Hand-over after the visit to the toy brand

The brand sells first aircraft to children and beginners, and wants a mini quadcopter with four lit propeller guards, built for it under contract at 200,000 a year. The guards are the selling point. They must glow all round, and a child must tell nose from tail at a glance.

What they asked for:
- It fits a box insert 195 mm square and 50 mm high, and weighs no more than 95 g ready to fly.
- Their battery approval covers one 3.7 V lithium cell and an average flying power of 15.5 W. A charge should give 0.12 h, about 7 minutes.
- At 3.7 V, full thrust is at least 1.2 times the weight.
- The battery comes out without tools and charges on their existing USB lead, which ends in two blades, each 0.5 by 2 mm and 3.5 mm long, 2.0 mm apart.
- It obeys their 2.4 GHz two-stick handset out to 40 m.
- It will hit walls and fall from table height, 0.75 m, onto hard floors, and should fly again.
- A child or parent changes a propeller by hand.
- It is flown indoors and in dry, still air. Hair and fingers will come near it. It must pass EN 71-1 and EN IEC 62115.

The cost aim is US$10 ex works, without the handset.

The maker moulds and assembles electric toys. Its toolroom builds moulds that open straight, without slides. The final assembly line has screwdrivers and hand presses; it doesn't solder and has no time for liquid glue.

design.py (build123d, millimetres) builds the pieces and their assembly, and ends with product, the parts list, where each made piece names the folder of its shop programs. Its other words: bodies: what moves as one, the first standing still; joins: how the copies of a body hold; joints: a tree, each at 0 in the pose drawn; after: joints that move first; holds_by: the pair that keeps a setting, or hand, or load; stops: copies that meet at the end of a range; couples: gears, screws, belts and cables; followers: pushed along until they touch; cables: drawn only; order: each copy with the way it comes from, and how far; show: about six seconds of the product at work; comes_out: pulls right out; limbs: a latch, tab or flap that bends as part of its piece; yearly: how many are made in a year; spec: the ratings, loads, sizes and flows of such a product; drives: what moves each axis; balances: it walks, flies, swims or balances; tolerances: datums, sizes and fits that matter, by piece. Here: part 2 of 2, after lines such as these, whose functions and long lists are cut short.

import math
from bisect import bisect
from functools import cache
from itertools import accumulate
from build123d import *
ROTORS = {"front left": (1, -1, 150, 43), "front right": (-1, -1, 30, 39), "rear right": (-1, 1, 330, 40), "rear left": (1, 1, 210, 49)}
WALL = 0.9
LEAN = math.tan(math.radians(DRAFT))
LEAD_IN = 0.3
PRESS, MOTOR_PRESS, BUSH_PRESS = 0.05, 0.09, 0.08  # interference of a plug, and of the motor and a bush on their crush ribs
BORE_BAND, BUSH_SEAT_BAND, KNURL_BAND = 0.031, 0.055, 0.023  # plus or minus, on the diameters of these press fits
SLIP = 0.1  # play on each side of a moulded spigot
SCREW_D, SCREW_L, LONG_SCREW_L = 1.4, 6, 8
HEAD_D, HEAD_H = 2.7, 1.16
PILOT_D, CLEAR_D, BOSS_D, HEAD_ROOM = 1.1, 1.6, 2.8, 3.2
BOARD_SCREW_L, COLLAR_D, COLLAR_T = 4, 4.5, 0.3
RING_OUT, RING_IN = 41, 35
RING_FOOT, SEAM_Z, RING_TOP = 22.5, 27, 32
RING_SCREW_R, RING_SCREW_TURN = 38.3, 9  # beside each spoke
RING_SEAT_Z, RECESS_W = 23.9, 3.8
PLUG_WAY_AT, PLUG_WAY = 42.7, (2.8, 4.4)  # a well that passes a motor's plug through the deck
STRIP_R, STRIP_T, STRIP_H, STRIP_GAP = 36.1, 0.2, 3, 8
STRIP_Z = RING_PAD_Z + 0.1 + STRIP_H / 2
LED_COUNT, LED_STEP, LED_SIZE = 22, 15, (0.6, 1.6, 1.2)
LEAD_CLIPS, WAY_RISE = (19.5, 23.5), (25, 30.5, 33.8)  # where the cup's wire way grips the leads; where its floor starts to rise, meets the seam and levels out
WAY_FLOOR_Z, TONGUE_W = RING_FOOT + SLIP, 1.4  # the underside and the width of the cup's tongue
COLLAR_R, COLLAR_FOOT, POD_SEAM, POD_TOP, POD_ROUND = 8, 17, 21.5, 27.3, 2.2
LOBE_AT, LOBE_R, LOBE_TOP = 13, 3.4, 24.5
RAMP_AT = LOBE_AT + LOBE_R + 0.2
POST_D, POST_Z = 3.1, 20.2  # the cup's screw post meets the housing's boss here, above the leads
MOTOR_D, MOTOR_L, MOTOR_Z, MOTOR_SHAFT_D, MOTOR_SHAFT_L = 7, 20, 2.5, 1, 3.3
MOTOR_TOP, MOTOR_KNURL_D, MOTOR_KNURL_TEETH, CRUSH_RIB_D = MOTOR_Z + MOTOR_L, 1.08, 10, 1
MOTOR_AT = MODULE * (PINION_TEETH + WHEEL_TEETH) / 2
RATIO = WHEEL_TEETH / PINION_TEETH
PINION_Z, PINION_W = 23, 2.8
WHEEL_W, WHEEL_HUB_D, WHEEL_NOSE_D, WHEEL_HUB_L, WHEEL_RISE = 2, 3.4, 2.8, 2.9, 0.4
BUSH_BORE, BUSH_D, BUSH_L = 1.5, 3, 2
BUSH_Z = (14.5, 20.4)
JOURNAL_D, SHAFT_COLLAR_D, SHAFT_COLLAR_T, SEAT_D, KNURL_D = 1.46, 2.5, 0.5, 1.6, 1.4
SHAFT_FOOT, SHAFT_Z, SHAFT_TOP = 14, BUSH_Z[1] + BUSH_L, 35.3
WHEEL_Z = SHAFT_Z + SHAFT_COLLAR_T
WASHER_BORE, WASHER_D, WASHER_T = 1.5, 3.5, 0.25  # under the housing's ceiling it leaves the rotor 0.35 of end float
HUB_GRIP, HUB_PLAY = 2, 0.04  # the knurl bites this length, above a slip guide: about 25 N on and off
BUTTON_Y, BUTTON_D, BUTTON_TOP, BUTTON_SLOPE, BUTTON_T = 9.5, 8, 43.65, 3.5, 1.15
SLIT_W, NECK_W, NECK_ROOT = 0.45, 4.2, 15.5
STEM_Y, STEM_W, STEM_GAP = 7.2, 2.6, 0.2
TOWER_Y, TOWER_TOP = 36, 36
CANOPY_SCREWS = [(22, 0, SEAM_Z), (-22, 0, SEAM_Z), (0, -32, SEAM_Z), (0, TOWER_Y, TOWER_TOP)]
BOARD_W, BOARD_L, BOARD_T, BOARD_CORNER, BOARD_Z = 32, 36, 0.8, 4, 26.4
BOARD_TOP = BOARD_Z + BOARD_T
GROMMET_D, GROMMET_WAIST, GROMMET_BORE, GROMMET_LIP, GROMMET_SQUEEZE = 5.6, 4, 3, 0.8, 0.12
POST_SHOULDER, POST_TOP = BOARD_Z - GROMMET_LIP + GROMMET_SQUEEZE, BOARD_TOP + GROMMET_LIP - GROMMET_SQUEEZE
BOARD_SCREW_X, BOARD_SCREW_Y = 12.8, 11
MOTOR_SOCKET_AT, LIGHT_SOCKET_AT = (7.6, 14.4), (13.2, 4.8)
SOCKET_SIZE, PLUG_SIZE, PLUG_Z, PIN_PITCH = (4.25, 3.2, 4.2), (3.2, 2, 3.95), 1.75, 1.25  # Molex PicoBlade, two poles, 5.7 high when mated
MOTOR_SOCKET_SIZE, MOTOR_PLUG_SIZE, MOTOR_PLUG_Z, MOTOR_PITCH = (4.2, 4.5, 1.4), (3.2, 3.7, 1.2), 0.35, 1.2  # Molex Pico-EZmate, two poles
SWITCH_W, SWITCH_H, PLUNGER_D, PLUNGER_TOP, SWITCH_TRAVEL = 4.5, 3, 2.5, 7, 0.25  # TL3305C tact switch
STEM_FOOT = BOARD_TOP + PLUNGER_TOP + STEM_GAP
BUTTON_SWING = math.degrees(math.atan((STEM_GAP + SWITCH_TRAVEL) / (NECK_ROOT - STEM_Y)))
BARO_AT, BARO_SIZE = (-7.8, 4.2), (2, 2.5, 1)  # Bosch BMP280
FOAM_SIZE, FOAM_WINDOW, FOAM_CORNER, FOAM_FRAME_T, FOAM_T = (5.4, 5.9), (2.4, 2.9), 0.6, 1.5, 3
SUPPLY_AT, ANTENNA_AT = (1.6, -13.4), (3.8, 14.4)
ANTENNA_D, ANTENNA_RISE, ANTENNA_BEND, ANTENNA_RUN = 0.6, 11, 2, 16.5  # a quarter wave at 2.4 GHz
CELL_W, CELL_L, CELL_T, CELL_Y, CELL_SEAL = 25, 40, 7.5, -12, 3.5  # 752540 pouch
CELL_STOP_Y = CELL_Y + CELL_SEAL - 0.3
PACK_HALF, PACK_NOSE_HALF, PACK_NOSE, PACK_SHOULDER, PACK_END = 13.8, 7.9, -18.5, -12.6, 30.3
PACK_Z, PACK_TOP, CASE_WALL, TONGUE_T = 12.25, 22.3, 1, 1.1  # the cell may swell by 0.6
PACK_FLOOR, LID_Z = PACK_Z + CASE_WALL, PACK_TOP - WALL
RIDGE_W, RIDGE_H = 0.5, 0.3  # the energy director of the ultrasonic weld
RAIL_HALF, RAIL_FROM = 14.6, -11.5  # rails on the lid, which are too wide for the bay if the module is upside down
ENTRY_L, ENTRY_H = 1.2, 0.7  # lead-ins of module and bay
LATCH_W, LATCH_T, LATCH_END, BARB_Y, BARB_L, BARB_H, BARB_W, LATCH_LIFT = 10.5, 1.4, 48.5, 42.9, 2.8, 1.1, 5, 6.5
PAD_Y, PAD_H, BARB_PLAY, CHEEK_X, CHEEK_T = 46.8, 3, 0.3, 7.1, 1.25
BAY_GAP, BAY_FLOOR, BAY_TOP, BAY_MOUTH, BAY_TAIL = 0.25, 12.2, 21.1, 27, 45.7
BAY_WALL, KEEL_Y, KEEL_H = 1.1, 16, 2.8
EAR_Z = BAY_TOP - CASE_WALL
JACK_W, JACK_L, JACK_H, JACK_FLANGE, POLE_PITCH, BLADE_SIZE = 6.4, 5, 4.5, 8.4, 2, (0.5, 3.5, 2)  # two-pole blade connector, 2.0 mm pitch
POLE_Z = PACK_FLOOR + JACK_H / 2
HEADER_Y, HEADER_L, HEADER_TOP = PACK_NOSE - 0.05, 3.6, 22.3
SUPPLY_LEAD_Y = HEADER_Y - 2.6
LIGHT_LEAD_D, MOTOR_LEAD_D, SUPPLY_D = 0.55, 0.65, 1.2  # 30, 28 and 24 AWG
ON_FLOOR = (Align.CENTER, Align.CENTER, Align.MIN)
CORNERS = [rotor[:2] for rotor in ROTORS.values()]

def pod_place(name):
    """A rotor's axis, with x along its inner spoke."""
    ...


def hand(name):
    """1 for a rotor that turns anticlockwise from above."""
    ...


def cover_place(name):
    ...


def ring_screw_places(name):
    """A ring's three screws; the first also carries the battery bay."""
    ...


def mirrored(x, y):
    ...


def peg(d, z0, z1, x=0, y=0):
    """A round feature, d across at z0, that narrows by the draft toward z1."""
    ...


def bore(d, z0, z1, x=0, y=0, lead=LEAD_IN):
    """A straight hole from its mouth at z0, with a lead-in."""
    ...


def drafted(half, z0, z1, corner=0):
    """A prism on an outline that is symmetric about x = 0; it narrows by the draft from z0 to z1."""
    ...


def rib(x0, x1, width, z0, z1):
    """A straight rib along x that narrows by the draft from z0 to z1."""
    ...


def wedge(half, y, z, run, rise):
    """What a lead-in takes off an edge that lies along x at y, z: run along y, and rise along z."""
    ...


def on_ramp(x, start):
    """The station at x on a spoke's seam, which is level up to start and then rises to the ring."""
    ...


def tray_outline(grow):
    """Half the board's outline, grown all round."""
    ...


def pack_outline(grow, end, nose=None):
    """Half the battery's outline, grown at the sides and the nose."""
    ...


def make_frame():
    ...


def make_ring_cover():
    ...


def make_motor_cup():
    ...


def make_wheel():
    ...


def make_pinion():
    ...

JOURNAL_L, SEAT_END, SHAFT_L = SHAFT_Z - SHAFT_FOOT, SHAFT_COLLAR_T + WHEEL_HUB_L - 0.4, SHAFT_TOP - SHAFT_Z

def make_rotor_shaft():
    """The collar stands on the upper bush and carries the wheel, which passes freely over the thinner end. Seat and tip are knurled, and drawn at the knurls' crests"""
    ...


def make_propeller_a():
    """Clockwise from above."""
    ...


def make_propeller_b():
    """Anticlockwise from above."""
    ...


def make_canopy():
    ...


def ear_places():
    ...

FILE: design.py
@cache
def make_battery_bay():
    under_floor, flare = BAY_FLOOR - CASE_WALL, BAY_GAP + (BAY_TOP - BAY_FLOOR) * LEAN / 2
    stop = HEADER_Y - (BAY_TOP - BAY_FLOOR) * LEAN
    pocket = lambda grow: [(JACK_FLANGE / 2 + 0.25 + grow, HEADER_Y - HEADER_L - 0.25 - grow), (JACK_FLANGE / 2 + 0.25 + grow, HEADER_Y - CASE_WALL + grow - 0.1)]
    with BuildPart() as bay:
        add(drafted(pack_outline(flare + BAY_WALL, BAY_MOUTH), BAY_TOP, under_floor))
        add(drafted(pocket(CASE_WALL), BAY_TOP, under_floor))
        # Flanges out to the four ears
        with BuildSketch(Plane.XY.offset(EAR_Z)) as flanges:
            x, y = abs(ear_places()[0].X), abs(ear_places()[0].Y)
            for side in (1, -1):
                Polygon((side * PACK_NOSE_HALF, PACK_NOSE), (side * x, -y - 2.2), (side * (x + 2.2), -y), (side * PACK_HALF, PACK_SHOULDER + 4), align=None)
                Polygon((side * PACK_HALF, y - 6), (side * (x + 2.2), y - 0.8), (side * (x + 2.2), y + 0.8), (side * PACK_HALF, BAY_MOUTH), align=None)
            with Locations(*mirrored(x, y)):
                Circle(2.4)
        extrude(amount=CASE_WALL, dir=(0, 0, 1))
        # The floor runs on under the latch, on two keels that start under the side walls
        side_x = PACK_HALF + CASE_WALL
        edge = [(side_x, KEEL_Y), (side_x, BAY_MOUTH), (LATCH_W / 2 + 1, BAY_TAIL)]
        with BuildSketch(Plane.XY.offset(under_floor)):
            Polygon(*edge, *[(-x, y) for x, y in reversed(edge)], align=None)
        extrude(amount=CASE_WALL)
        with BuildSketch(Plane.XY.offset(under_floor - KEEL_H)):
            Polygon(*edge, *[(x - CHEEK_T, y - back) for (x, y), back in zip(reversed(edge), (0.7, 0.3, 0))], align=None)
            mirror(about=Plane.YZ)
        extrude(amount=KEEL_H, dir=(0, 0, 1))
        add(drafted(pack_outline(flare, BAY_MOUTH + 2, stop), BAY_TOP, BAY_FLOOR), mode=Mode.SUBTRACT)
        # Pocket and notch for the header
        add(drafted(pocket(0), BAY_TOP, BAY_FLOOR), mode=Mode.SUBTRACT)
        add(drafted([(JACK_W / 2 + 0.25, HEADER_Y - 2), (JACK_W / 2 + 0.25, HEADER_Y + 1)], BAY_TOP, BAY_FLOOR), mode=Mode.SUBTRACT)
        # Cooling slots leave three rails; a window takes the barb and lets the driver reach the tail screw
        with BuildSketch(Plane.XY.offset(under_floor)):
            with Locations((0, 7)):
                with GridLocations(11.6, 19, 2, 2):
                    RectangleRounded(8.6, 16.4, 2.5)
            with Locations((0, BARB_Y + BARB_PLAY)):
                Rectangle(BARB_W + 2 * BARB_PLAY, BARB_Y + BARB_PLAY - TOWER_Y + 2.3, align=(Align.CENTER, Align.MAX))
        extrude(amount=CASE_WALL, mode=Mode.SUBTRACT)
        # Lead-ins at the floor's end, and on the side walls under the module's rails
        add([wedge(PACK_HALF, BAY_TAIL, BAY_FLOOR, -ENTRY_L, -ENTRY_H + 0.1), wedge(RAIL_HALF + 2, BAY_MOUTH, BAY_TOP, -ENTRY_L, -ENTRY_H + 0.1)], mode=Mode.SUBTRACT)
        # Spigots enter the rings' screw recesses
        add([peg(RECESS_W - 2 * SLIP, BAY_TOP, RING_SEAT_Z, p.X, p.Y) for p in ear_places()])
        chamfer(bay.edges().group_by(Axis.Z)[-1], 0.2)
        add([bore(CLEAR_D, EAR_Z, RING_SEAT_Z, p.X, p.Y, 0.15) for p in ear_places()], mode=Mode.SUBTRACT)
    return bay.part


def socket_notch():
    return drafted([(JACK_W / 2 + 0.2, PACK_NOSE - 1), (JACK_W / 2 + 0.2, PACK_NOSE + 2)], LID_Z, PACK_FLOOR)


def weld_ridge():
    """The energy director on the middle of the tray's rim and cheeks. It is drawn as moulded, and melts into the lid as that is welded on."""
    levels = [(LID_Z, RIDGE_W / 2), (LID_Z + RIDGE_H, 0.03)]
    with BuildPart(mode=Mode.PRIVATE) as ridge:
        for side, mode in ((1, Mode.ADD), (-1, Mode.SUBTRACT)):
            for z, half_width in levels:
                grow = side * half_width - CASE_WALL / 2
                half = pack_outline(grow, PACK_END + grow)
                with BuildSketch(Plane.XY.offset(z)) as plan:
                    Polygon(*half, *[(-x, y) for x, y in reversed(half)], align=None)
                    fillet(plan.vertices(), 1.3 + grow)
            loft(ruled=True, mode=mode)
        with Locations((0, PACK_NOSE, LID_Z)):
            Box(JACK_W + 1, 4, 2, mode=Mode.SUBTRACT)
        with BuildSketch(Plane.XZ.offset(-PACK_END - 0.5)):
            with Locations((CHEEK_X, 0), (-CHEEK_X, 0)):
                Polygon(*[(half_width, z) for z, half_width in levels], *[(-half_width, z) for z, half_width in reversed(levels)], align=None)
        extrude(amount=LATCH_END - PACK_END - 1, dir=(0, 1, 0))
    return ridge.part


@cache
def make_battery_tray():
    with BuildPart() as tray:
        add(drafted(pack_outline(0, PACK_END), LID_Z, PACK_Z, 1.3))
        add(wedge(PACK_HALF, PACK_NOSE + 0.15, PACK_Z, ENTRY_L, ENTRY_H), mode=Mode.SUBTRACT)
        add(drafted(pack_outline(-CASE_WALL, PACK_END - CASE_WALL), LID_Z, PACK_FLOOR, 0.4), mode=Mode.SUBTRACT)
        # Notch for the socket, and two ribs behind its flange
        add(socket_notch(), mode=Mode.SUBTRACT)
        add([rib(JACK_W / 2 + 0.1, JACK_W / 2 + 2, 1.1, PACK_FLOOR, PACK_FLOOR + JACK_H).rotate(Axis.Z, turn).moved(Pos(0, PACK_NOSE + 3.3)) for turn in (0, 180)])
        # Two stops keep the pouch behind the lid's tongues
        stop = rib(CELL_W / 2 - 2.1, PACK_HALF - 0.4, TONGUE_T + 0.1, PACK_FLOOR - 0.3, LID_Z - 0.3).moved(Pos(0, CELL_STOP_Y - TONGUE_T / 2))
        add([stop, stop.mirror(Plane.YZ)])
        # Latch: a springy tongue with a barb and a thumb pad, on a stiffened root
        add(rib(-LATCH_W / 2, LATCH_W / 2, WALL, PACK_FLOOR, LID_Z).moved(Pos(0, PACK_END - 0.25)))
        with BuildSketch(Plane.XY.offset(PACK_Z)) as tongue:
            with Locations((0, PACK_END - 0.5)):
                Rectangle(LATCH_W, LATCH_END - PACK_END + 0.5, align=(Align.CENTER, Align.MIN))
            fillet(tongue.vertices().group_by(Axis.Y)[-1], 1.5)
        extrude(amount=LATCH_T)
        with BuildSketch(Plane.YZ):
            Polygon((BARB_Y - BARB_L, PACK_Z), (BARB_Y - 0.5, PACK_Z - BARB_H), (BARB_Y, PACK_Z - BARB_H), (BARB_Y, PACK_Z), align=None)
            Polygon((PAD_Y - 0.7, PACK_Z), (PAD_Y - 0.6, PACK_Z - PAD_H), (PAD_Y + 0.6, PACK_Z - PAD_H), (PAD_Y + 0.9, PACK_Z), align=None)
        extrude(amount=BARB_W / 2, both=True)
        # Two cheeks guard the tongue, and are the grip by which the module is drawn out
        for side in (1, -1):
            add(rib(PACK_END - WALL / 2, LATCH_END, CHEEK_T, LID_Z, PACK_Z).rotate(Axis.Z, 90).moved(Pos(side * CHEEK_X, 0)))
            add(peg(2, LID_Z, PACK_Z, side * (CHEEK_X + 0.5), LATCH_END - 1.1))
        add(weld_ridge())
    return tray.part


@cache
def make_battery_lid():
    with BuildPart() as lid:
        add(drafted(pack_outline(0, PACK_END), LID_Z, PACK_TOP, 1.3))
        add(drafted([(RAIL_HALF, RAIL_FROM), (RAIL_HALF, BAY_MOUTH - 1)], LID_Z, PACK_TOP))
        add(wedge(PACK_HALF, PACK_NOSE, PACK_TOP, ENTRY_L * 0.7, -ENTRY_H * 0.7), mode=Mode.SUBTRACT)
        # A tail roofs the cheeks; its rib stops the latch before it is overbent
        add(drafted([(CHEEK_X + CHEEK_T / 2, PACK_END - 1), (CHEEK_X + CHEEK_T / 2, LATCH_END)], LID_Z, PACK_TOP))
        lift = math.radians(LATCH_LIFT)
        stop_z = PACK_Z + LATCH_T / 2 + LATCH_T / 2 / math.cos(lift) + (PAD_Y + 0.5 - PACK_END) * math.tan(lift)
        add(rib(-LATCH_W / 2, LATCH_W / 2, CHEEK_T, LID_Z, stop_z).moved(Pos(0, PAD_Y)))
        # A tab closes the notch over the socket. Tongues locate the lid for welding: at the nose, before the cell's stops and between the cheeks; none lies over the pouch
        add(rib(-JACK_W / 2 - 0.1, JACK_W / 2 + 0.1, TONGUE_T, LID_Z, PACK_FLOOR + JACK_H + 2 * SLIP).moved(Pos(0, PACK_NOSE + TONGUE_T / 2 + 0.1)))
        inset = CASE_WALL + TONGUE_T / 2 + SLIP
        tongue = rib(CELL_W / 2 - 2, PACK_HALF - CASE_WALL - SLIP - 0.05, TONGUE_T, LID_Z, LID_Z - 1.4).moved(Pos(0, CELL_STOP_Y - 1.5 * TONGUE_T - SLIP / 2))
        between = CHEEK_X - CHEEK_T / 2 - SLIP
        add([tongue, tongue.mirror(Plane.YZ), rib(-between, between, TONGUE_T, LID_Z, LID_Z - 1.2).moved(Pos(0, PACK_END + 2))])
        add(rib(0.2 - PACK_NOSE_HALF + CASE_WALL, PACK_NOSE_HALF - CASE_WALL - 0.2, TONGUE_T, LID_Z, LID_Z - 1.2).moved(Pos(0, PACK_NOSE + inset)))
    return lid.part


# ---- Board and foam ----
@cache
def make_flight_board():
    half = tray_outline(0)
    with BuildPart() as board:
        with BuildSketch():
            Polygon(*half, *[(-x, y) for x, y in reversed(half)], align=None)
            with Locations(*mirrored(BOARD_SCREW_X, BOARD_SCREW_Y)):
                Circle(GROMMET_WAIST / 2, mode=Mode.SUBTRACT)
            with Locations(ANTENNA_AT):
                Circle(ANTENNA_D / 2 + 0.1, mode=Mode.SUBTRACT)
        extrude(amount=BOARD_T)
    return board.part


@cache
def make_antenna():
    top = ANTENNA_RISE + ANTENNA_BEND
    with BuildPart() as antenna:
        with BuildLine(Plane.YZ) as path:
            FilletPolyline((0, 0), (0, top), (ANTENNA_BEND + ANTENNA_RUN, top), radius=ANTENNA_BEND)
        with BuildSketch():
            Circle(ANTENNA_D / 2)
        sweep(path=path.wire())
    return antenna.part


@cache
def make_foam_frame():
    """Sticks to the board round the barometer and carries the pad, so that no adhesive lies on the sensor's port."""
    with BuildPart() as foam:
        with BuildSketch():
            RectangleRounded(*FOAM_SIZE, FOAM_CORNER)
            RectangleRounded(*FOAM_WINDOW, FOAM_CORNER / 2, mode=Mode.SUBTRACT)
        extrude(amount=FOAM_FRAME_T)
    return foam.part


@cache
def make_barometer_foam():
    """Open cells pass the air's pressure, and keep out light and the propellers' draught."""
    with BuildPart() as foam:
        with BuildSketch():
            RectangleRounded(*FOAM_SIZE, FOAM_CORNER)
        extrude(amount=FOAM_T)
    return foam.part


# ---- Bought parts ----
def make_screw(length=SCREW_L):
    with BuildPart() as screw:
        with BuildSketch(Plane.XZ):
            Polygon((0, -length), (0.15, -length), (SCREW_D / 2, 0.8 * SCREW_D - length), (SCREW_D / 2, 0), (HEAD_D / 2, 0), (HEAD_D / 2, 0.67), (0.95, HEAD_H),
                    (0, HEAD_H), align=None)
        revolve(axis=Axis.Z)
        with BuildSketch(Plane.XY.offset(HEAD_H)):
            Rectangle(1.4, 0.35)
            Rectangle(0.35, 1.4)
        extrude(amount=-0.6, mode=Mode.SUBTRACT)
    return screw.part


def make_board_screw():
    with BuildPart() as screw:
        add(make_screw(BOARD_SCREW_L))
        Cylinder(COLLAR_D / 2, COLLAR_T, align=ON_FLOOR)
    return screw.part


def make_motor_can():
    with BuildPart() as can:
        Cylinder(MOTOR_D / 2, MOTOR_L, align=ON_FLOOR)
        chamfer(can.edges().filter_by(GeomType.CIRCLE), LEAD_IN)
        Cylinder(1.25, MOTOR_L + 0.3, align=ON_FLOOR)
        with Locations((0, 0, 2)):
            Cylinder(MOTOR_SHAFT_D / 2 + 0.02, MOTOR_L, align=ON_FLOOR, mode=Mode.SUBTRACT)
    return can.part


def make_motor_shaft():
    with BuildPart() as shaft:
        with Locations((0, 0, 2)):
            Cylinder(MOTOR_SHAFT_D / 2, MOTOR_L + MOTOR_SHAFT_L - 2, align=ON_FLOOR)
        chamfer(shaft.edges().sort_by(Axis.Z)[-1], 0.1)
        # Straight knurl, which bites into the pinion
        with BuildSketch(Plane.XY.offset(PINION_Z - MOTOR_Z + LEAD_IN)):
            with PolarLocations(0, MOTOR_KNURL_TEETH):
                Polygon((0.42, -0.1), (MOTOR_KNURL_D / 2, 0), (0.42, 0.1), align=None)
        extrude(amount=PINION_W - 2 * LEAD_IN)
    return shaft.part


def make_bush():
    with BuildPart() as bush:
        Cylinder(BUSH_D / 2, BUSH_L, align=ON_FLOOR)
        Cylinder(BUSH_BORE / 2, BUSH_L, align=ON_FLOOR, mode=Mode.SUBTRACT)
        chamfer(bush.edges().filter_by(GeomType.CIRCLE), 0.1)
    return bush.part


def make_thrust_washer():
    with BuildPart() as washer:
        Cylinder(WASHER_D / 2, WASHER_T, align=ON_FLOOR)
        Cylinder(WASHER_BORE / 2, WASHER_T, align=ON_FLOOR, mode=Mode.SUBTRACT)
    return washer.part


def make_light_strip():
    """As it lies in its ring: the gap on x, the solder pads just before it."""
    with BuildPart() as strip:
        with BuildSketch(Plane.XZ):
            with Locations((STRIP_R + STRIP_T / 2, 0)):
                Rectangle(STRIP_T, STRIP_H)
        band = revolve(axis=Axis.Z, revolution_arc=360 - STRIP_GAP, mode=Mode.PRIVATE)
        add(band.rotate(Axis.Z, STRIP_GAP / 2))
        with PolarLocations(STRIP_R + STRIP_T + LED_SIZE[0] / 2 - 0.05, LED_COUNT, 1.5 * LED_STEP - RING_SCREW_TURN, LED_COUNT * LED_STEP):
            Box(*LED_SIZE)
        with PolarLocations(STRIP_R + STRIP_T + 0.1, 1, -2 * RING_SCREW_TURN):
            Box(0.3, 2, 2)
    return strip.part


def make_grommet():
    """Drawn free; screw and shoulder squeeze each lip by 15 %."""
    with BuildPart() as grommet:
        with Locations((0, 0, -GROMMET_LIP), (0, 0, BOARD_T)):
            Cylinder(GROMMET_D / 2, GROMMET_LIP, align=ON_FLOOR)
        Cylinder(GROMMET_WAIST / 2, BOARD_T, align=ON_FLOOR)
        Cylinder(GROMMET_BORE / 2, 4 * BOARD_T, mode=Mode.SUBTRACT)
    return grommet.part


def plug_body(grip=0.0):
    """The plug with its key, or the socket's room for it, which grips its ends."""
    with BuildPart(mode=Mode.PRIVATE) as plug:
        Box(PLUG_SIZE[0] - grip, *PLUG_SIZE[1:], align=ON_FLOOR)
        with Locations((0, PLUG_SIZE[1] / 2, 0)):
            Box(1, 0.6, PLUG_SIZE[2], align=ON_FLOOR)
    return plug.part


def make_plug():
    with BuildPart() as plug:
        add(plug_body())
        with Locations((0, 0, PLUG_SIZE[2] - 0.8)):
            Box(*SOCKET_SIZE[:2], 0.8, align=ON_FLOOR)
    return plug.part


def make_socket():
    with BuildPart() as socket:
        Box(*SOCKET_SIZE, align=ON_FLOOR)
        add(plug_body(PRESS).moved(Pos(0, 0, PLUG_Z)), mode=Mode.SUBTRACT)
    return socket.part


def make_motor_plug(grip=0.0):
    """It is pressed in from above, keyed by the nose from which its leads leave along y; with grip, the socket's room for it."""
    with BuildPart() as plug:
        Box(MOTOR_PLUG_SIZE[0] - grip, *MOTOR_PLUG_SIZE[1:], align=ON_FLOOR)
        with Locations((0, 0, 0.3)):
            Box(2 * MOTOR_PITCH, MOTOR_SOCKET_SIZE[1] / 2, MOTOR_PLUG_SIZE[2] - 0.3, align=(Align.CENTER, Align.MIN, Align.MIN))
    return plug.part


def make_motor_socket():
    room = make_motor_plug(PRESS).moved(Pos(0, 0, MOTOR_PLUG_Z))
    with BuildPart() as socket:
        Box(*MOTOR_SOCKET_SIZE, align=ON_FLOOR)
        add(room, mode=Mode.SUBTRACT)
    return socket.part


def make_switch_body():
    with BuildPart() as switch:
        Box(SWITCH_W, SWITCH_W, SWITCH_H, align=ON_FLOOR)
        with Locations((0, 0, 1 - SWITCH_TRAVEL)):
            Cylinder(PLUNGER_D / 2 + 0.05, SWITCH_H, align=ON_FLOOR, mode=Mode.SUBTRACT)
    return switch.part


def make_switch_plunger():
    with BuildPart() as plunger:
        with Locations((0, 0, 1)):
            Cylinder(PLUNGER_D / 2, PLUNGER_TOP - 1, align=ON_FLOOR)
    return plunger.part


def make_barometer():
    with BuildPart() as sensor:
        Box(*BARO_SIZE, align=ON_FLOOR)
    return sensor.part


def make_cell():
    """The pouch, with its protection board taped on the sealed end."""
    along_y = (Align.CENTER, Align.MIN, Align.MIN)
    with BuildPart() as cell:
        with Locations((0, CELL_SEAL, 0)):
            Box(CELL_W, CELL_L - CELL_SEAL, CELL_T, align=along_y)
        fillet(cell.edges().filter_by(Axis.Y), 1.5)
        Box(CELL_W - 5, CELL_SEAL, JACK_H, align=along_y)
    return cell.part


def contact_blades():
    return [Solid.make_box(*BLADE_SIZE).moved(Pos(side * POLE_PITCH / 2 - BLADE_SIZE[0] / 2, HEADER_Y, POLE_Z - BLADE_SIZE[2] / 2)) for side in (1, -1)]


def make_battery_socket():
    along_y = (Align.CENTER, Align.MIN, Align.MIN)
    with BuildPart() as socket:
        with Locations((0, PACK_NOSE, PACK_FLOOR)):
            Box(JACK_W, JACK_L, JACK_H, align=along_y)
            with Locations((0, CASE_WALL + 2 * SLIP, 0)):
                Box(JACK_FLANGE, 1.4, JACK_H, align=along_y)
        add(contact_blades(), mode=Mode.SUBTRACT)
    return socket.part


def make_battery_header():
    against_y = (Align.CENTER, Align.MAX, Align.MIN)
    with BuildPart() as header:
        with Locations((0, HEADER_Y, BAY_FLOOR)):
            Box(JACK_W, HEADER_L, HEADER_TOP - BAY_FLOOR, align=against_y)
            with Locations((0, -CASE_WALL - 0.35, 0)):
                Box(JACK_FLANGE, HEADER_L - CASE_WALL - 0.35, JACK_H, align=against_y)
        add(contact_blades())
    return header.part


def socket_place(at, sx, sy):
    """Motor sockets lie across the board, light sockets along it; all face outward."""
    return Location((sx * at[0], sy * at[1], BOARD_TOP), (0, 0, -90 * sx if at == LIGHT_SOCKET_AT else 90 - 90 * sy))


def strip_place(name):
    """The strip is turned over in every second ring, so that its pads face the body's side."""
    return pod_place(name) * Pos(0, 0, STRIP_Z) * Rot(90 + 90 * hand(name), 0, 0)


# ---- Wiring ----
def wire(body, d, colour, corners):
    """A lead along straight runs, bent at each corner to a little over three diameters."""
    corners = [Vector(c) for c in corners]
    through = [(corners[0], (corners[1] - corners[0]).normalized())]
    for a, b, c in zip(corners, corners[1:], corners[2:]):
        into, out = (b - a).normalized(), (c - b).normalized()
        half, radius = math.radians(into.get_angle(out)) / 2, 3.05 * d
        through.append((b - into * radius * math.tan(half), into))
        if half > 0.5:
            through.append((b + (out - into).normalized() * radius * (1 / math.cos(half) - 1), (into + out).normalized()))
        through.append((b + out * radius * math.tan(half), out))
    through.append((corners[-1], (corners[-1] - corners[-2]).normalized()))
    return {"d": d, "finish": f"{colour} plastic", "through": [[body, [round(v, 3) for v in p], [round(v, 3) for v in way]] for p, way in through]}


def to_motor_plug(place, runs, socket, colours):
    """A pair of leads along runs (x, offset to either side, z) in place, then level into a motor's plug; the first colour is plus."""
    height = MOTOR_PLUG_Z + MOTOR_PLUG_SIZE[2] - 0.45
    ends = [[(socket * Pos(side * MOTOR_PITCH / 2, MOTOR_SOCKET_SIZE[1] / 2 + out, height)).position for out in (2.5, 0)] for side in (1, -1)]
    pairs = [[(place * Pos(x, side * y, z)).position for x, y, z in runs] for side in (1, -1)]
    pairs.sort(key=lambda points: points[-1].dot(ends[1][1] - ends[0][1]))
    return [wire("frame", MOTOR_LEAD_D, colour, [*points, *end]) for points, end, colour in zip(pairs, ends, colours)]


def to_plug(place, runs, socket, d, colours):
    """The same, up and over into a light's plug."""
    pins = [(socket * Pos(side * PIN_PITCH / 2, 0, PLUG_Z + PLUG_SIZE[2])).position for side in (-1, 1)]
    pairs = [[(place * Pos(x, side * y, z)).position for x, y, z in runs] for side in (1, -1)]
    pairs.sort(key=lambda points: points[-1].dot(pins[1] - pins[0]))
    over = Vector(0, 0, 3.1 * d)
    return [wire("frame", d, colour, [*points, Vector(0.4 * points[-1].X + 0.6 * pin.X, 0.4 * points[-1].Y + 0.6 * pin.Y, pin.Z) + over, pin + over, pin])
            for points, pin, colour in zip(pairs, pins, colours)]


def rotor_leads(name):
    """Red and blue go to a motor that turns clockwise, white and black to one that turns the other way."""
    sx, sy, _, _ = ROTORS[name]
    apart, out_z, climb = MOTOR_LEAD_D / 2 + 0.01, SEAM_Z + 0.45, MOTOR_AT + MOTOR_D / 2 + 0.45
    aside, level = POST_D / 2 + MOTOR_LEAD_D / 2 + 0.01, WAY_FLOOR_Z + WALL + MOTOR_LEAD_D / 2 + 0.05
    motor = [(MOTOR_AT - 0.1, apart, MOTOR_Z), (MOTOR_AT - 0.1, apart, 0.5), (climb, apart, 0.5), (climb, apart, POST_Z - 2.4),
             (LOBE_AT - 1.05, aside, POST_Z - 0.4), (LOBE_AT + 0.85, aside, POST_Z - 0.4), (LOBE_AT + 2.15, apart, POD_SEAM - 0.9),
             (WAY_RISE[0], apart, on_ramp(WAY_RISE[0], RAMP_AT)[1] - 0.9), (WAY_RISE[2] - 0.6, apart, level), (PLUG_WAY_AT + 0.3, apart, level), (PLUG_WAY_AT + 0.3, apart, SEAM_Z + 3)]
    light = [(STRIP_R + STRIP_T + 0.25, apart, STRIP_Z - 0.6), (STRIP_R + 1.4, apart, STRIP_Z - 0.6), (RING_OUT - 2.2, apart, out_z), (RING_OUT + 2, apart, out_z)]
    return [*to_motor_plug(pod_place(name), motor, socket_place(MOTOR_SOCKET_AT, sx, sy), ("red", "blue") if hand(name) > 0 else ("white", "black")),
            *to_plug(pod_place(name) * Rot(0, 0, 2 * hand(name) * RING_SCREW_TURN), light, socket_place(LIGHT_SOCKET_AT, sx, sy), LIGHT_LEAD_D, ("red", "black"))]


def supply_leads(side, colour):
    x, y, pole, over = side * SUPPLY_AT[0], SUPPLY_AT[1], side * POLE_PITCH / 2, BOARD_TOP + 4
    return [wire("battery", SUPPLY_D, colour, [(pole, CELL_Y, POLE_Z), (pole, PACK_NOSE + JACK_L, POLE_Z)]),
            wire("frame", SUPPLY_D, colour, [(pole, SUPPLY_LEAD_Y, HEADER_TOP), (pole, SUPPLY_LEAD_Y, over), (x, y, over), (x, y, BOARD_TOP)])]


if __name__ == "__main__":
    pods, front, rear = [pod_place(name) for name in ROTORS], list(ROTORS)[:2], list(ROTORS)[2:]
    spun = lambda name: Location((*tuple(pod_place(name).position)[:2], 0), (0, 0, ROTORS[name][3]))
    motors, upward = [pod * Pos(MOTOR_AT, 0, MOTOR_Z) for pod in pods], Rot(180, 0, 0)
    motor_sockets, sockets = ([socket_place(at, sx, sy) for sx, sy in CORNERS] for at in (MOTOR_SOCKET_AT, LIGHT_SOCKET_AT))
    screw, long_screw, bush, strip, grommet = make_screw(), make_screw(LONG_SCREW_L), make_bush(), make_light_strip(), make_grommet()
    can, motor_shaft, socket, plug = make_motor_can(), make_motor_shaft(), make_socket(), make_plug()
    washer, motor_socket, motor_plug = make_thrust_washer(), make_motor_socket(), make_motor_plug()

    assembly = Compound(children=[
        Pos(0, 0, 0) * make_frame(),  # Frame-1
        Pos(0, 0, 0) * make_canopy(),  # Canopy-1
        *[cover_place(name) * make_ring_cover() for name in ROTORS],  # Ring cover
        *[strip_place(name) * strip for name in front],  # Blue light strip
        *[strip_place(name) * strip for name in rear],  # Red light strip
        *[pod * make_motor_cup() for pod in pods],  # Motor cup
        *[place * can for place in motors],  # Motor
        *[place * motor_shaft for place in motors],  # Motor shaft
        *[pod * Pos(MOTOR_AT, 0, PINION_Z) * make_pinion() for pod in pods],  # Pinion
        *[pod * Pos(0, 0, z) * bush for z in BUSH_Z for pod in pods],  # Bush
        *[pod * Pos(0, 0, SHAFT_Z) * make_rotor_shaft() for pod in pods],  # Rotor shaft
        *[pod * Pos(0, 0, WHEEL_Z) * make_wheel() for pod in pods],  # Wheel
        *[pod * Pos(0, 0, WHEEL_Z + WHEEL_HUB_L) * washer for pod in pods],  # Thrust washer
        *[spun(name) * make_propeller_a() for name in ROTORS if hand(name) < 0],  # Propeller A
        *[spun(name) * make_propeller_b() for name in ROTORS if hand(name) > 0],  # Propeller B
        Pos(0, 0, BOARD_Z) * make_flight_board(),  # Flight board-1
        *[Pos(x, y, BOARD_Z) * grommet for x, y in mirrored(BOARD_SCREW_X, BOARD_SCREW_Y)],  # Grommet
        *[place * socket for place in sockets],  # Socket
        *[place * Pos(0, 0, PLUG_Z) * plug for place in sockets],  # Plug
        *[place * motor_socket for place in motor_sockets],  # Motor socket
        *[place * Pos(0, 0, MOTOR_PLUG_Z) * motor_plug for place in motor_sockets],  # Motor plug
        Pos(0, STEM_Y, BOARD_TOP) * make_switch_body(),  # Switch-1
        Pos(0, STEM_Y, BOARD_TOP) * make_switch_plunger(),  # Switch plunger-1
        Pos(*BARO_AT, BOARD_TOP) * make_barometer(),  # Barometer-1
        Pos(*BARO_AT, BOARD_TOP) * make_foam_frame(),  # Foam frame-1
        Pos(*BARO_AT, BOARD_TOP + FOAM_FRAME_T) * make_barometer_foam(),  # Barometer foam-1
        Pos(*ANTENNA_AT, BOARD_Z - 0.5) * make_antenna(),  # Antenna-1
        Pos(0, 0, 0) * make_battery_bay(),  # Battery bay-1
        Pos(0, 0, 0) * make_battery_header(),  # Battery header-1
        Pos(0, 0, 0) * make_battery_tray(),  # Battery tray-1
        Pos(0, 0, 0) * make_battery_lid(),  # Battery lid-1
        Pos(0, 0, 0) * make_battery_socket(),  # Battery socket-1
        Pos(0, CELL_Y, PACK_FLOOR + 0.05) * make_cell(),  # Cell-1
        *[place * Pos(0, 0, RING_SEAT_Z) * upward * screw for name in ROTORS for place in ring_screw_places(name)[1:]],  # Screw
        *[pod * Pos(LOBE_AT, 0, COLLAR_FOOT) * upward * screw for pod in pods],  # Screw
        *[Pos(x, y, z - WALL) * upward * screw for x, y, z in CANOPY_SCREWS],  # Screw
        *[Pos(x, y, POST_TOP) * make_board_screw() for x, y in mirrored(BOARD_SCREW_X, BOARD_SCREW_Y)],  # Board screw
        *[Pos(p.X, p.Y, EAR_Z) * upward * long_screw for p in ear_places()],  # Long screw
    ])

NUMBERS = dict(zip(ROTORS, (1, 2, 3, 4)))
PROPELLERS = dict(zip(ROTORS, ("Propeller A-1", "Propeller B-1", "Propeller A-2", "Propeller B-2")))
UP, DOWN = [0, 0, 1], [0, 0, -1]
FROSTED = "translucent white plastic"
MOTOR = "brushed coreless motor 720, 3.7 V 70000 rpm, 0.5 ohm, stall 3.7 mN m, knurled shaft"
SWITCH = "tact switch TL3305C, 4.5 x 4.5 x 7, 1.6 N"
BATTERY_OUT = 65
copies = lambda piece, first, last: [f"{piece}-{k}" for k in range(first, last + 1)]
axis_of = lambda name, x: [*tuple((pod_place(name) * Pos(x, 0)).position)[:2], PINION_Z]
held = lambda band, z, r=0: {"at": [r, 0, z], "size": [-band, band]}

product = {
    "name": "Mini quadcopter with lit propeller guards",
    "yearly": 200000,
    "balances": True,
    "pieces": {
        # The frame is of clear polycarbonate, the cups of the clear grade of ABS (MABS), which shrinks and bears as ABS does; the mould's texture frosts both
        "Frame": {"folder": "frame", "material": "PC", "finish": FROSTED},
        "Canopy": {"folder": "canopy", "material": "ABS", "finish": "white plastic"},
        "Ring cover": {"folder": "ring_cover", "material": "PP", "finish": FROSTED},
        "Motor cup": {"folder": "motor_cup", "material": "ABS", "finish": FROSTED},
        "Propeller A": {"folder": "propeller_a", "material": "PP", "finish": "#e0282e plastic"},
        "Propeller B": {"folder": "propeller_b", "material": "PP", "finish": "#e0282e plastic"},
        "Wheel": {"folder": "wheel", "material": "acetal (POM)", "finish": "white plastic"},
        "Pinion": {"folder": "pinion", "material": "PA6", "finish": "white plastic"},
        "Rotor shaft": {"folder": "rotor_shaft", "material": "stainless steel 420", "finish": "stainless steel"},
        "Battery bay": {"folder": "battery_bay", "material": "ABS", "finish": "white plastic"},
        "Battery tray": {"folder": "battery_tray", "material": "ABS", "finish": "white plastic"},
        "Battery lid": {"folder": "battery_lid", "material": "ABS", "finish": "white plastic"},
        "Flight board": {"folder": "flight_board", "material": "FR4", "finish": "green plastic"},
        "Antenna": {"folder": "antenna", "material": "copper", "finish": "tin"},
        "Foam frame": {"folder": "foam_frame", "material": "foam", "finish": "black foam"},
        "Barometer foam": {"folder": "barometer_foam", "material": "foam", "finish": "black foam"},
        # Two motors of each direction, which differ only in their brushes and the colours of their leads, stand under one name
        "Motor": {"bought": MOTOR, "material": "steel", "finish": "nickel", "grams": 3.05},
        "Motor shaft": {"bought": MOTOR, "material": "steel", "finish": "steel", "grams": 0.13},
        "Bush": {"bought": "oiled sintered bronze bush 1.5 x 3 x 2", "material": "sintered bronze", "finish": "bronze", "grams": 0.07},
        "Thrust washer": {"bought": f"polished shim washer {WASHER_BORE} x {WASHER_D} x {WASHER_T}", "material": "stainless steel", "finish": "stainless steel", "grams": 0.015},
        "Blue light strip": {"bought": "adhesive flexible LED strip 3 x 220, 22 blue LEDs with resistors, 3.7 V 0.3 W", "finish": "#20c8ff plastic", "grams": 0.6},
        "Red light strip": {"bought": "adhesive flexible LED strip 3 x 220, 22 red LEDs with resistors, 3.7 V 0.3 W", "finish": "#ff2030 plastic", "grams": 0.6},
        "Grommet": {"bought": "silicone damping grommet, bore 3, for a 4 mm hole", "material": "silicone", "finish": "black rubber", "grams": 0.04},
        "Socket": {"bought": "Molex PicoBlade 53047-0210 board socket, 2 poles", "material": "PA6", "finish": "#efe8d5 plastic", "grams": 0.06},
        "Plug": {"bought": "Molex PicoBlade 51021-0200 plug, 2 poles", "material": "PA6", "finish": "white plastic", "grams": 0.04},
        "Motor socket": {"bought": "Molex Pico-EZmate 78171-0002 board socket, 2 poles, 3 A", "material": "PA6", "finish": "black plastic", "grams": 0.04},
        "Motor plug": {"bought": "Molex Pico-EZmate 78172-0002 plug, 2 poles, 3 A on 28 AWG", "material": "PA6", "finish": "black plastic", "grams": 0.03},
        "Switch": {"bought": SWITCH, "finish": "steel", "grams": 0.1},
        "Switch plunger": {"bought": SWITCH, "finish": "black plastic", "grams": 0.04},
        "Barometer": {"bought": "pressure sensor BMP280", "finish": "steel", "grams": 0.01},
        "Cell": {"bought": "lithium polymer cell 752540, 3.7 V 500 mAh 25 C, with 10 A protection board and thermistor", "finish": "aluminium", "grams": 12.5},
        "Battery socket": {"bought": "battery connector socket, 2 poles at 2.0 mm, 10 A", "material": "PA6", "finish": "black plastic", "grams": 0.3},
        "Battery header": {"bought": "battery connector blade header, 2 poles at 2.0 mm, 10 A", "material": "PA6", "finish": "black plastic", "grams": 0.4},
        "Screw": {"bought": f"TAPPING {SCREW_D}x{SCREW_L}"},
        "Board screw": {"bought": f"washer-head tapping screw PWA {SCREW_D} x {BOARD_SCREW_L}, collar {COLLAR_D}", "material": "steel", "finish": "zinc steel", "grams": 0.1,
                        "threads": [{"male": True, "d": SCREW_D, "pitch": -0.5, "from": [0, 0, 0], "to": [0, 0, -BOARD_SCREW_L]}]},
        "Long screw": {"bought": f"TAPPING {SCREW_D}x{LONG_SCREW_L}"},
    },
    "bodies": {
        "frame": ["Frame-1"],
        **{f"{name} rotor": [PROPELLERS[name], f"Rotor shaft-{k}", f"Wheel-{k}", f"Thrust washer-{k}"] for name, k in NUMBERS.items()},
        **{f"{name} armature": [f"Motor shaft-{k}", f"Pinion-{k}"] for name, k in NUMBERS.items()},
        "battery": ["Battery tray-1", "Battery lid-1", "Battery socket-1", "Cell-1"],
        "plunger": ["Switch plunger-1"],
    },
    "joins": [
        *[join for name, k in NUMBERS.items() for join in (
            [f"Motor-{k}", f"Motor cup-{k}", "press"], [f"Bush-{k}", f"Motor cup-{k}", "press"], [f"Bush-{k + 4}", f"Motor cup-{k}", "press"],
            [f"Pinion-{k}", f"Motor shaft-{k}", "press"], [f"Wheel-{k}", f"Rotor shaft-{k}", "press"], [PROPELLERS[name], f"Rotor shaft-{k}", "press"])],
        *[[strip, "Frame-1", "glue"] for strip in copies("Blue light strip", 1, 2) + copies("Red light strip", 1, 2)],
        *[[part, "Flight board-1", "solder"] for part in [*copies("Socket", 1, 4), *copies("Motor socket", 1, 4), "Switch-1", "Barometer-1", "Antenna-1"]],
        *[[f"{plug}-{k}", f"{socket}-{k}", "press"] for plug, socket in (("Plug", "Socket"), ("Motor plug", "Motor socket")) for k in range(1, 5)],  # a friction lock that a finger undoes
        # Foam frame, cell and light strips are stuck on with adhesive tape
        ["Foam frame-1", "Flight board-1", "glue"],
        ["Barometer foam-1", "Foam frame-1", "glue"],
        ["Cell-1", "Battery tray-1", "glue"],
        ["Battery lid-1", "Battery tray-1", "weld"],  # ultrasonic
    ],
    # The drive's press fits are gauged about their drawn sizes; the knurls are measured over their crests
    "tolerances": {
        "Rotor shaft": {"features": [held(KNURL_BAND, SEAT_END / 2, SEAT_D / 2), held(KNURL_BAND, SHAFT_L - HUB_GRIP / 2, KNURL_D / 2)]},
        **{piece: {"features": [held(BORE_BAND, SHAFT_TOP - HUB_GRIP / 2)]} for piece in ("Propeller A", "Propeller B")},
        "Wheel": {"features": [held(BORE_BAND, WHEEL_HUB_L / 2)]},
        "Pinion": {"features": [held(BORE_BAND, PINION_W / 2)]},
        "Motor cup": {"features": [held(BUSH_SEAT_BAND, z + BUSH_L / 2) for z in BUSH_Z]},
    },
    "joints": [
        *[{"name": name, "type": "hinge", "on": "frame", "moves": f"{name} rotor", "at": axis_of(name, 0), "axis": [0, 0, hand(name)]} for name in ROTORS],
        *[{"name": f"{name} motor", "type": "hinge", "on": "frame", "moves": f"{name} armature", "at": axis_of(name, MOTOR_AT), "axis": [0, 0, hand(name)]}
          for name in ROTORS],
        {"name": "battery", "type": "slide", "on": "frame", "moves": "battery", "at": [0, 0, POLE_Z], "axis": [0, 1, 0], "range": [0, BATTERY_OUT],
         "comes_out": True, "after": {"battery latch": LATCH_LIFT}, "holds_by": ["Battery tray-1", "Battery bay-1"]},
        {"name": "switch", "type": "slide", "on": "frame", "moves": "plunger", "at": [0, STEM_Y, BOARD_TOP], "axis": DOWN, "range": [0, SWITCH_TRAVEL]},
    ],
    "limbs": [
        {"name": "battery latch", "of": "Battery tray-1", "at": [0, PACK_END, PACK_Z + LATCH_T / 2], "axis": [1, 0, 0], "range": [0, LATCH_LIFT],
         "box": [[-LATCH_W / 2 - 0.5, PACK_END + 0.3, PACK_Z - PAD_H - 1], [LATCH_W / 2 + 0.5, LATCH_END + 1, PACK_FLOOR + 1]]},
        {"name": "power button", "of": "Canopy-1", "at": [0, NECK_ROOT, BUTTON_TOP], "axis": [1, 0, 0], "range": [0, BUTTON_SWING],
         "box": [[-(BUTTON_D + SLIT_W) / 2, BUTTON_Y - (BUTTON_D + SLIT_W) / 2, STEM_FOOT - 0.1], [(BUTTON_D + SLIT_W) / 2, NECK_ROOT - 0.2, BUTTON_TOP + 1.5]]},
    ],
    "stops": [{"joint": "battery", "at": 0, "between": ["Battery socket-1", "Battery header-1"]},
              {"joint": "battery latch", "at": LATCH_LIFT, "between": ["battery latch", "Battery lid-1"]},
              {"joint": "switch", "at": SWITCH_TRAVEL, "between": ["Switch plunger-1", "Switch-1"]}],
    "followers": [{"joint": "switch", "between": ["Switch plunger-1", "power button"], "toward": -1}],
    "couples": [{"follows": f"{name} motor", "drive": name, "ratio": -RATIO, "between": [f"Pinion-{k}", f"Wheel-{k}"]} for name, k in NUMBERS.items()],
    # The motor (0.5 mN m an ampere) gives 0.8 mN m for good and 1.45 at the board's limit of 3 A; at the propeller that is times 31 / 9, less a tenth in the gears.
    # Hovering at 90 g takes 1.8 mN m at 11,600 rpm, 1.9 at the rear; the motor then loses 1.1 W, and its can stays near 75 C.
    # With 0.06 ohm in the battery and 0.09 in each branch, full throttle gives 14,400 rpm and 141 g on a full cell, and 13,100 rpm and 116 g at 3.7 V
    "drives": [{"joint": name, "by": [f"Motor-{k}", f"Motor shaft-{k}"], "rated": 0.0025, "peak": 0.0045, "speed": 83000, "brake": False}
               for name, k in NUMBERS.items()],
    # Rails:
    #   VBAT, 3.7 V (4.2 full), 4.3 A hovering, 8 A at full throttle and 9.4 A at most: cell and its 10 A protection > socket > header > two 24 AWG leads,
    #     which are soldered into J1 before the board is fitted > inner planes
    #   +2V8, 40 mA: regulator U5 from VBAT, for controller U1, radio U2 with its antenna, gyro U3 and barometer U4, all on the board
    # Loads and inputs, front left, front right, rear right, rear left:
    #   motors, 1.2 A each hovering, 1.9 A at full throttle and 3 A at most: MOSFETs Q1 to Q4 with 2 A flyback diodes > 3 A plugs J2 to J5 > 28 AWG pairs through
    #     well, tunnel, spoke, lobe and duct. The controller reads shunts R21 to R24 in every pulse and shortens the pulses to hold each motor to 3 A and all
    #     four to 9 A; a motor that stays at its limit for 0.3 s is blocked, and all are stopped
    #   light strips, 80 mA each: MOSFETs Q5 to Q8 > J6 to J9 > 30 AWG pairs through a notch in the ring cover
    #   power button SW1, 0.3 mA: wakes the regulator through a silicon diode, and the controller holds it on; switched off, resistors pull every gate low and the motors stop
    "cables": [*[lead for name in ROTORS for lead in rotor_leads(name)], *supply_leads(1, "red"), *supply_leads(-1, "black")],
    "order": [
        {"put": ["Frame-1"]},
        {"put": copies("Blue light strip", 1, 2) + copies("Red light strip", 1, 2), "from": UP, "travel": 15},
        {"put": copies("Ring cover", 1, 4), "from": UP, "travel": 15},
        {"put": copies("Screw", 1, 8), "from": DOWN, "travel": 12},
        *[step for name, k in NUMBERS.items() for step in (
            {"group": f"{name} drive", "steps": [
                {"put": [f"Motor cup-{k}"]},
                {"put": [f"Bush-{k}"], "from": DOWN, "travel": 18},
                {"put": [f"Bush-{k + 4}"], "from": UP, "travel": 8},
                {"put": [f"Motor-{k}", f"Motor shaft-{k}"], "from": UP, "travel": 25},
                {"put": [f"Pinion-{k}"], "from": UP, "travel": 8},
                {"group": f"{name} spindle", "steps": [{"put": [f"Rotor shaft-{k}"]}, {"put": [f"Wheel-{k}"], "from": UP, "travel": 14}]},
                {"put": [f"@{name} spindle"], "from": UP, "travel": 14},
                {"put": [f"Thrust washer-{k}"], "from": UP, "travel": 12}]},
            {"put": [f"@{name} drive"], "from": DOWN, "travel": 22})],
        {"put": copies("Screw", 9, 12), "from": DOWN, "travel": 20},
        {"put": ["Battery bay-1"], "from": DOWN, "travel": 25},
        {"put": copies("Long screw", 1, 4), "from": DOWN, "travel": 20},
        # The header hangs on the board's leads, and goes down its shaft just ahead of the board
        {"put": ["Battery header-1"], "from": UP, "travel": 16},
        {"group": "board", "steps": [
            {"put": ["Flight board-1"]},
            {"put": [*copies("Socket", 1, 4), *copies("Motor socket", 1, 4), "Barometer-1"], "from": UP, "travel": 8},
            {"put": ["Switch-1", "Switch plunger-1"], "from": UP, "travel": 8},
            {"put": ["Antenna-1", "Foam frame-1"], "from": UP, "travel": 8},
            {"put": ["Barometer foam-1"], "from": UP, "travel": 8},
            {"put": copies("Grommet", 1, 4), "from": UP, "travel": 8}]},
        {"put": ["@board"], "from": UP, "travel": 15},
        {"put": copies("Board screw", 1, 4), "from": UP, "travel": 15},
        {"put": copies("Plug", 1, 4) + copies("Motor plug", 1, 4), "from": UP, "travel": 8},
        {"put": ["Canopy-1"], "from": UP, "travel": 20},
        {"put": copies("Screw", 13, 16), "from": DOWN, "travel": 42},
        {"put": list(PROPELLERS.values()), "from": UP, "travel": 12},
        {"group": "battery", "steps": [
            {"put": ["Battery tray-1"]},
            {"put": ["Cell-1", "Battery socket-1"], "from": UP, "travel": 12},
            {"put": ["Battery lid-1"], "from": UP, "travel": 8}]},
        {"put": ["@battery"], "from": [0, 1, 0], "travel": BATTERY_OUT},
    ],
    "show": [
        {"move": {"power button": BUTTON_SWING}, "seconds": 0.4},
        {"light": True, "move": {"power button": 0}, "seconds": 0.6},
        {"move": {name: 720 for name in ROTORS}, "seconds": 1.5},
        {"move": {name: 4320 for name in ROTORS}, "seconds": 3.5, "steady": True},
    ],
    "spec": {"size": [175, 175, 44.5], "grams": 90, "volts": 3.7, "watts": 15.5, "run_hours": 0.12},
}
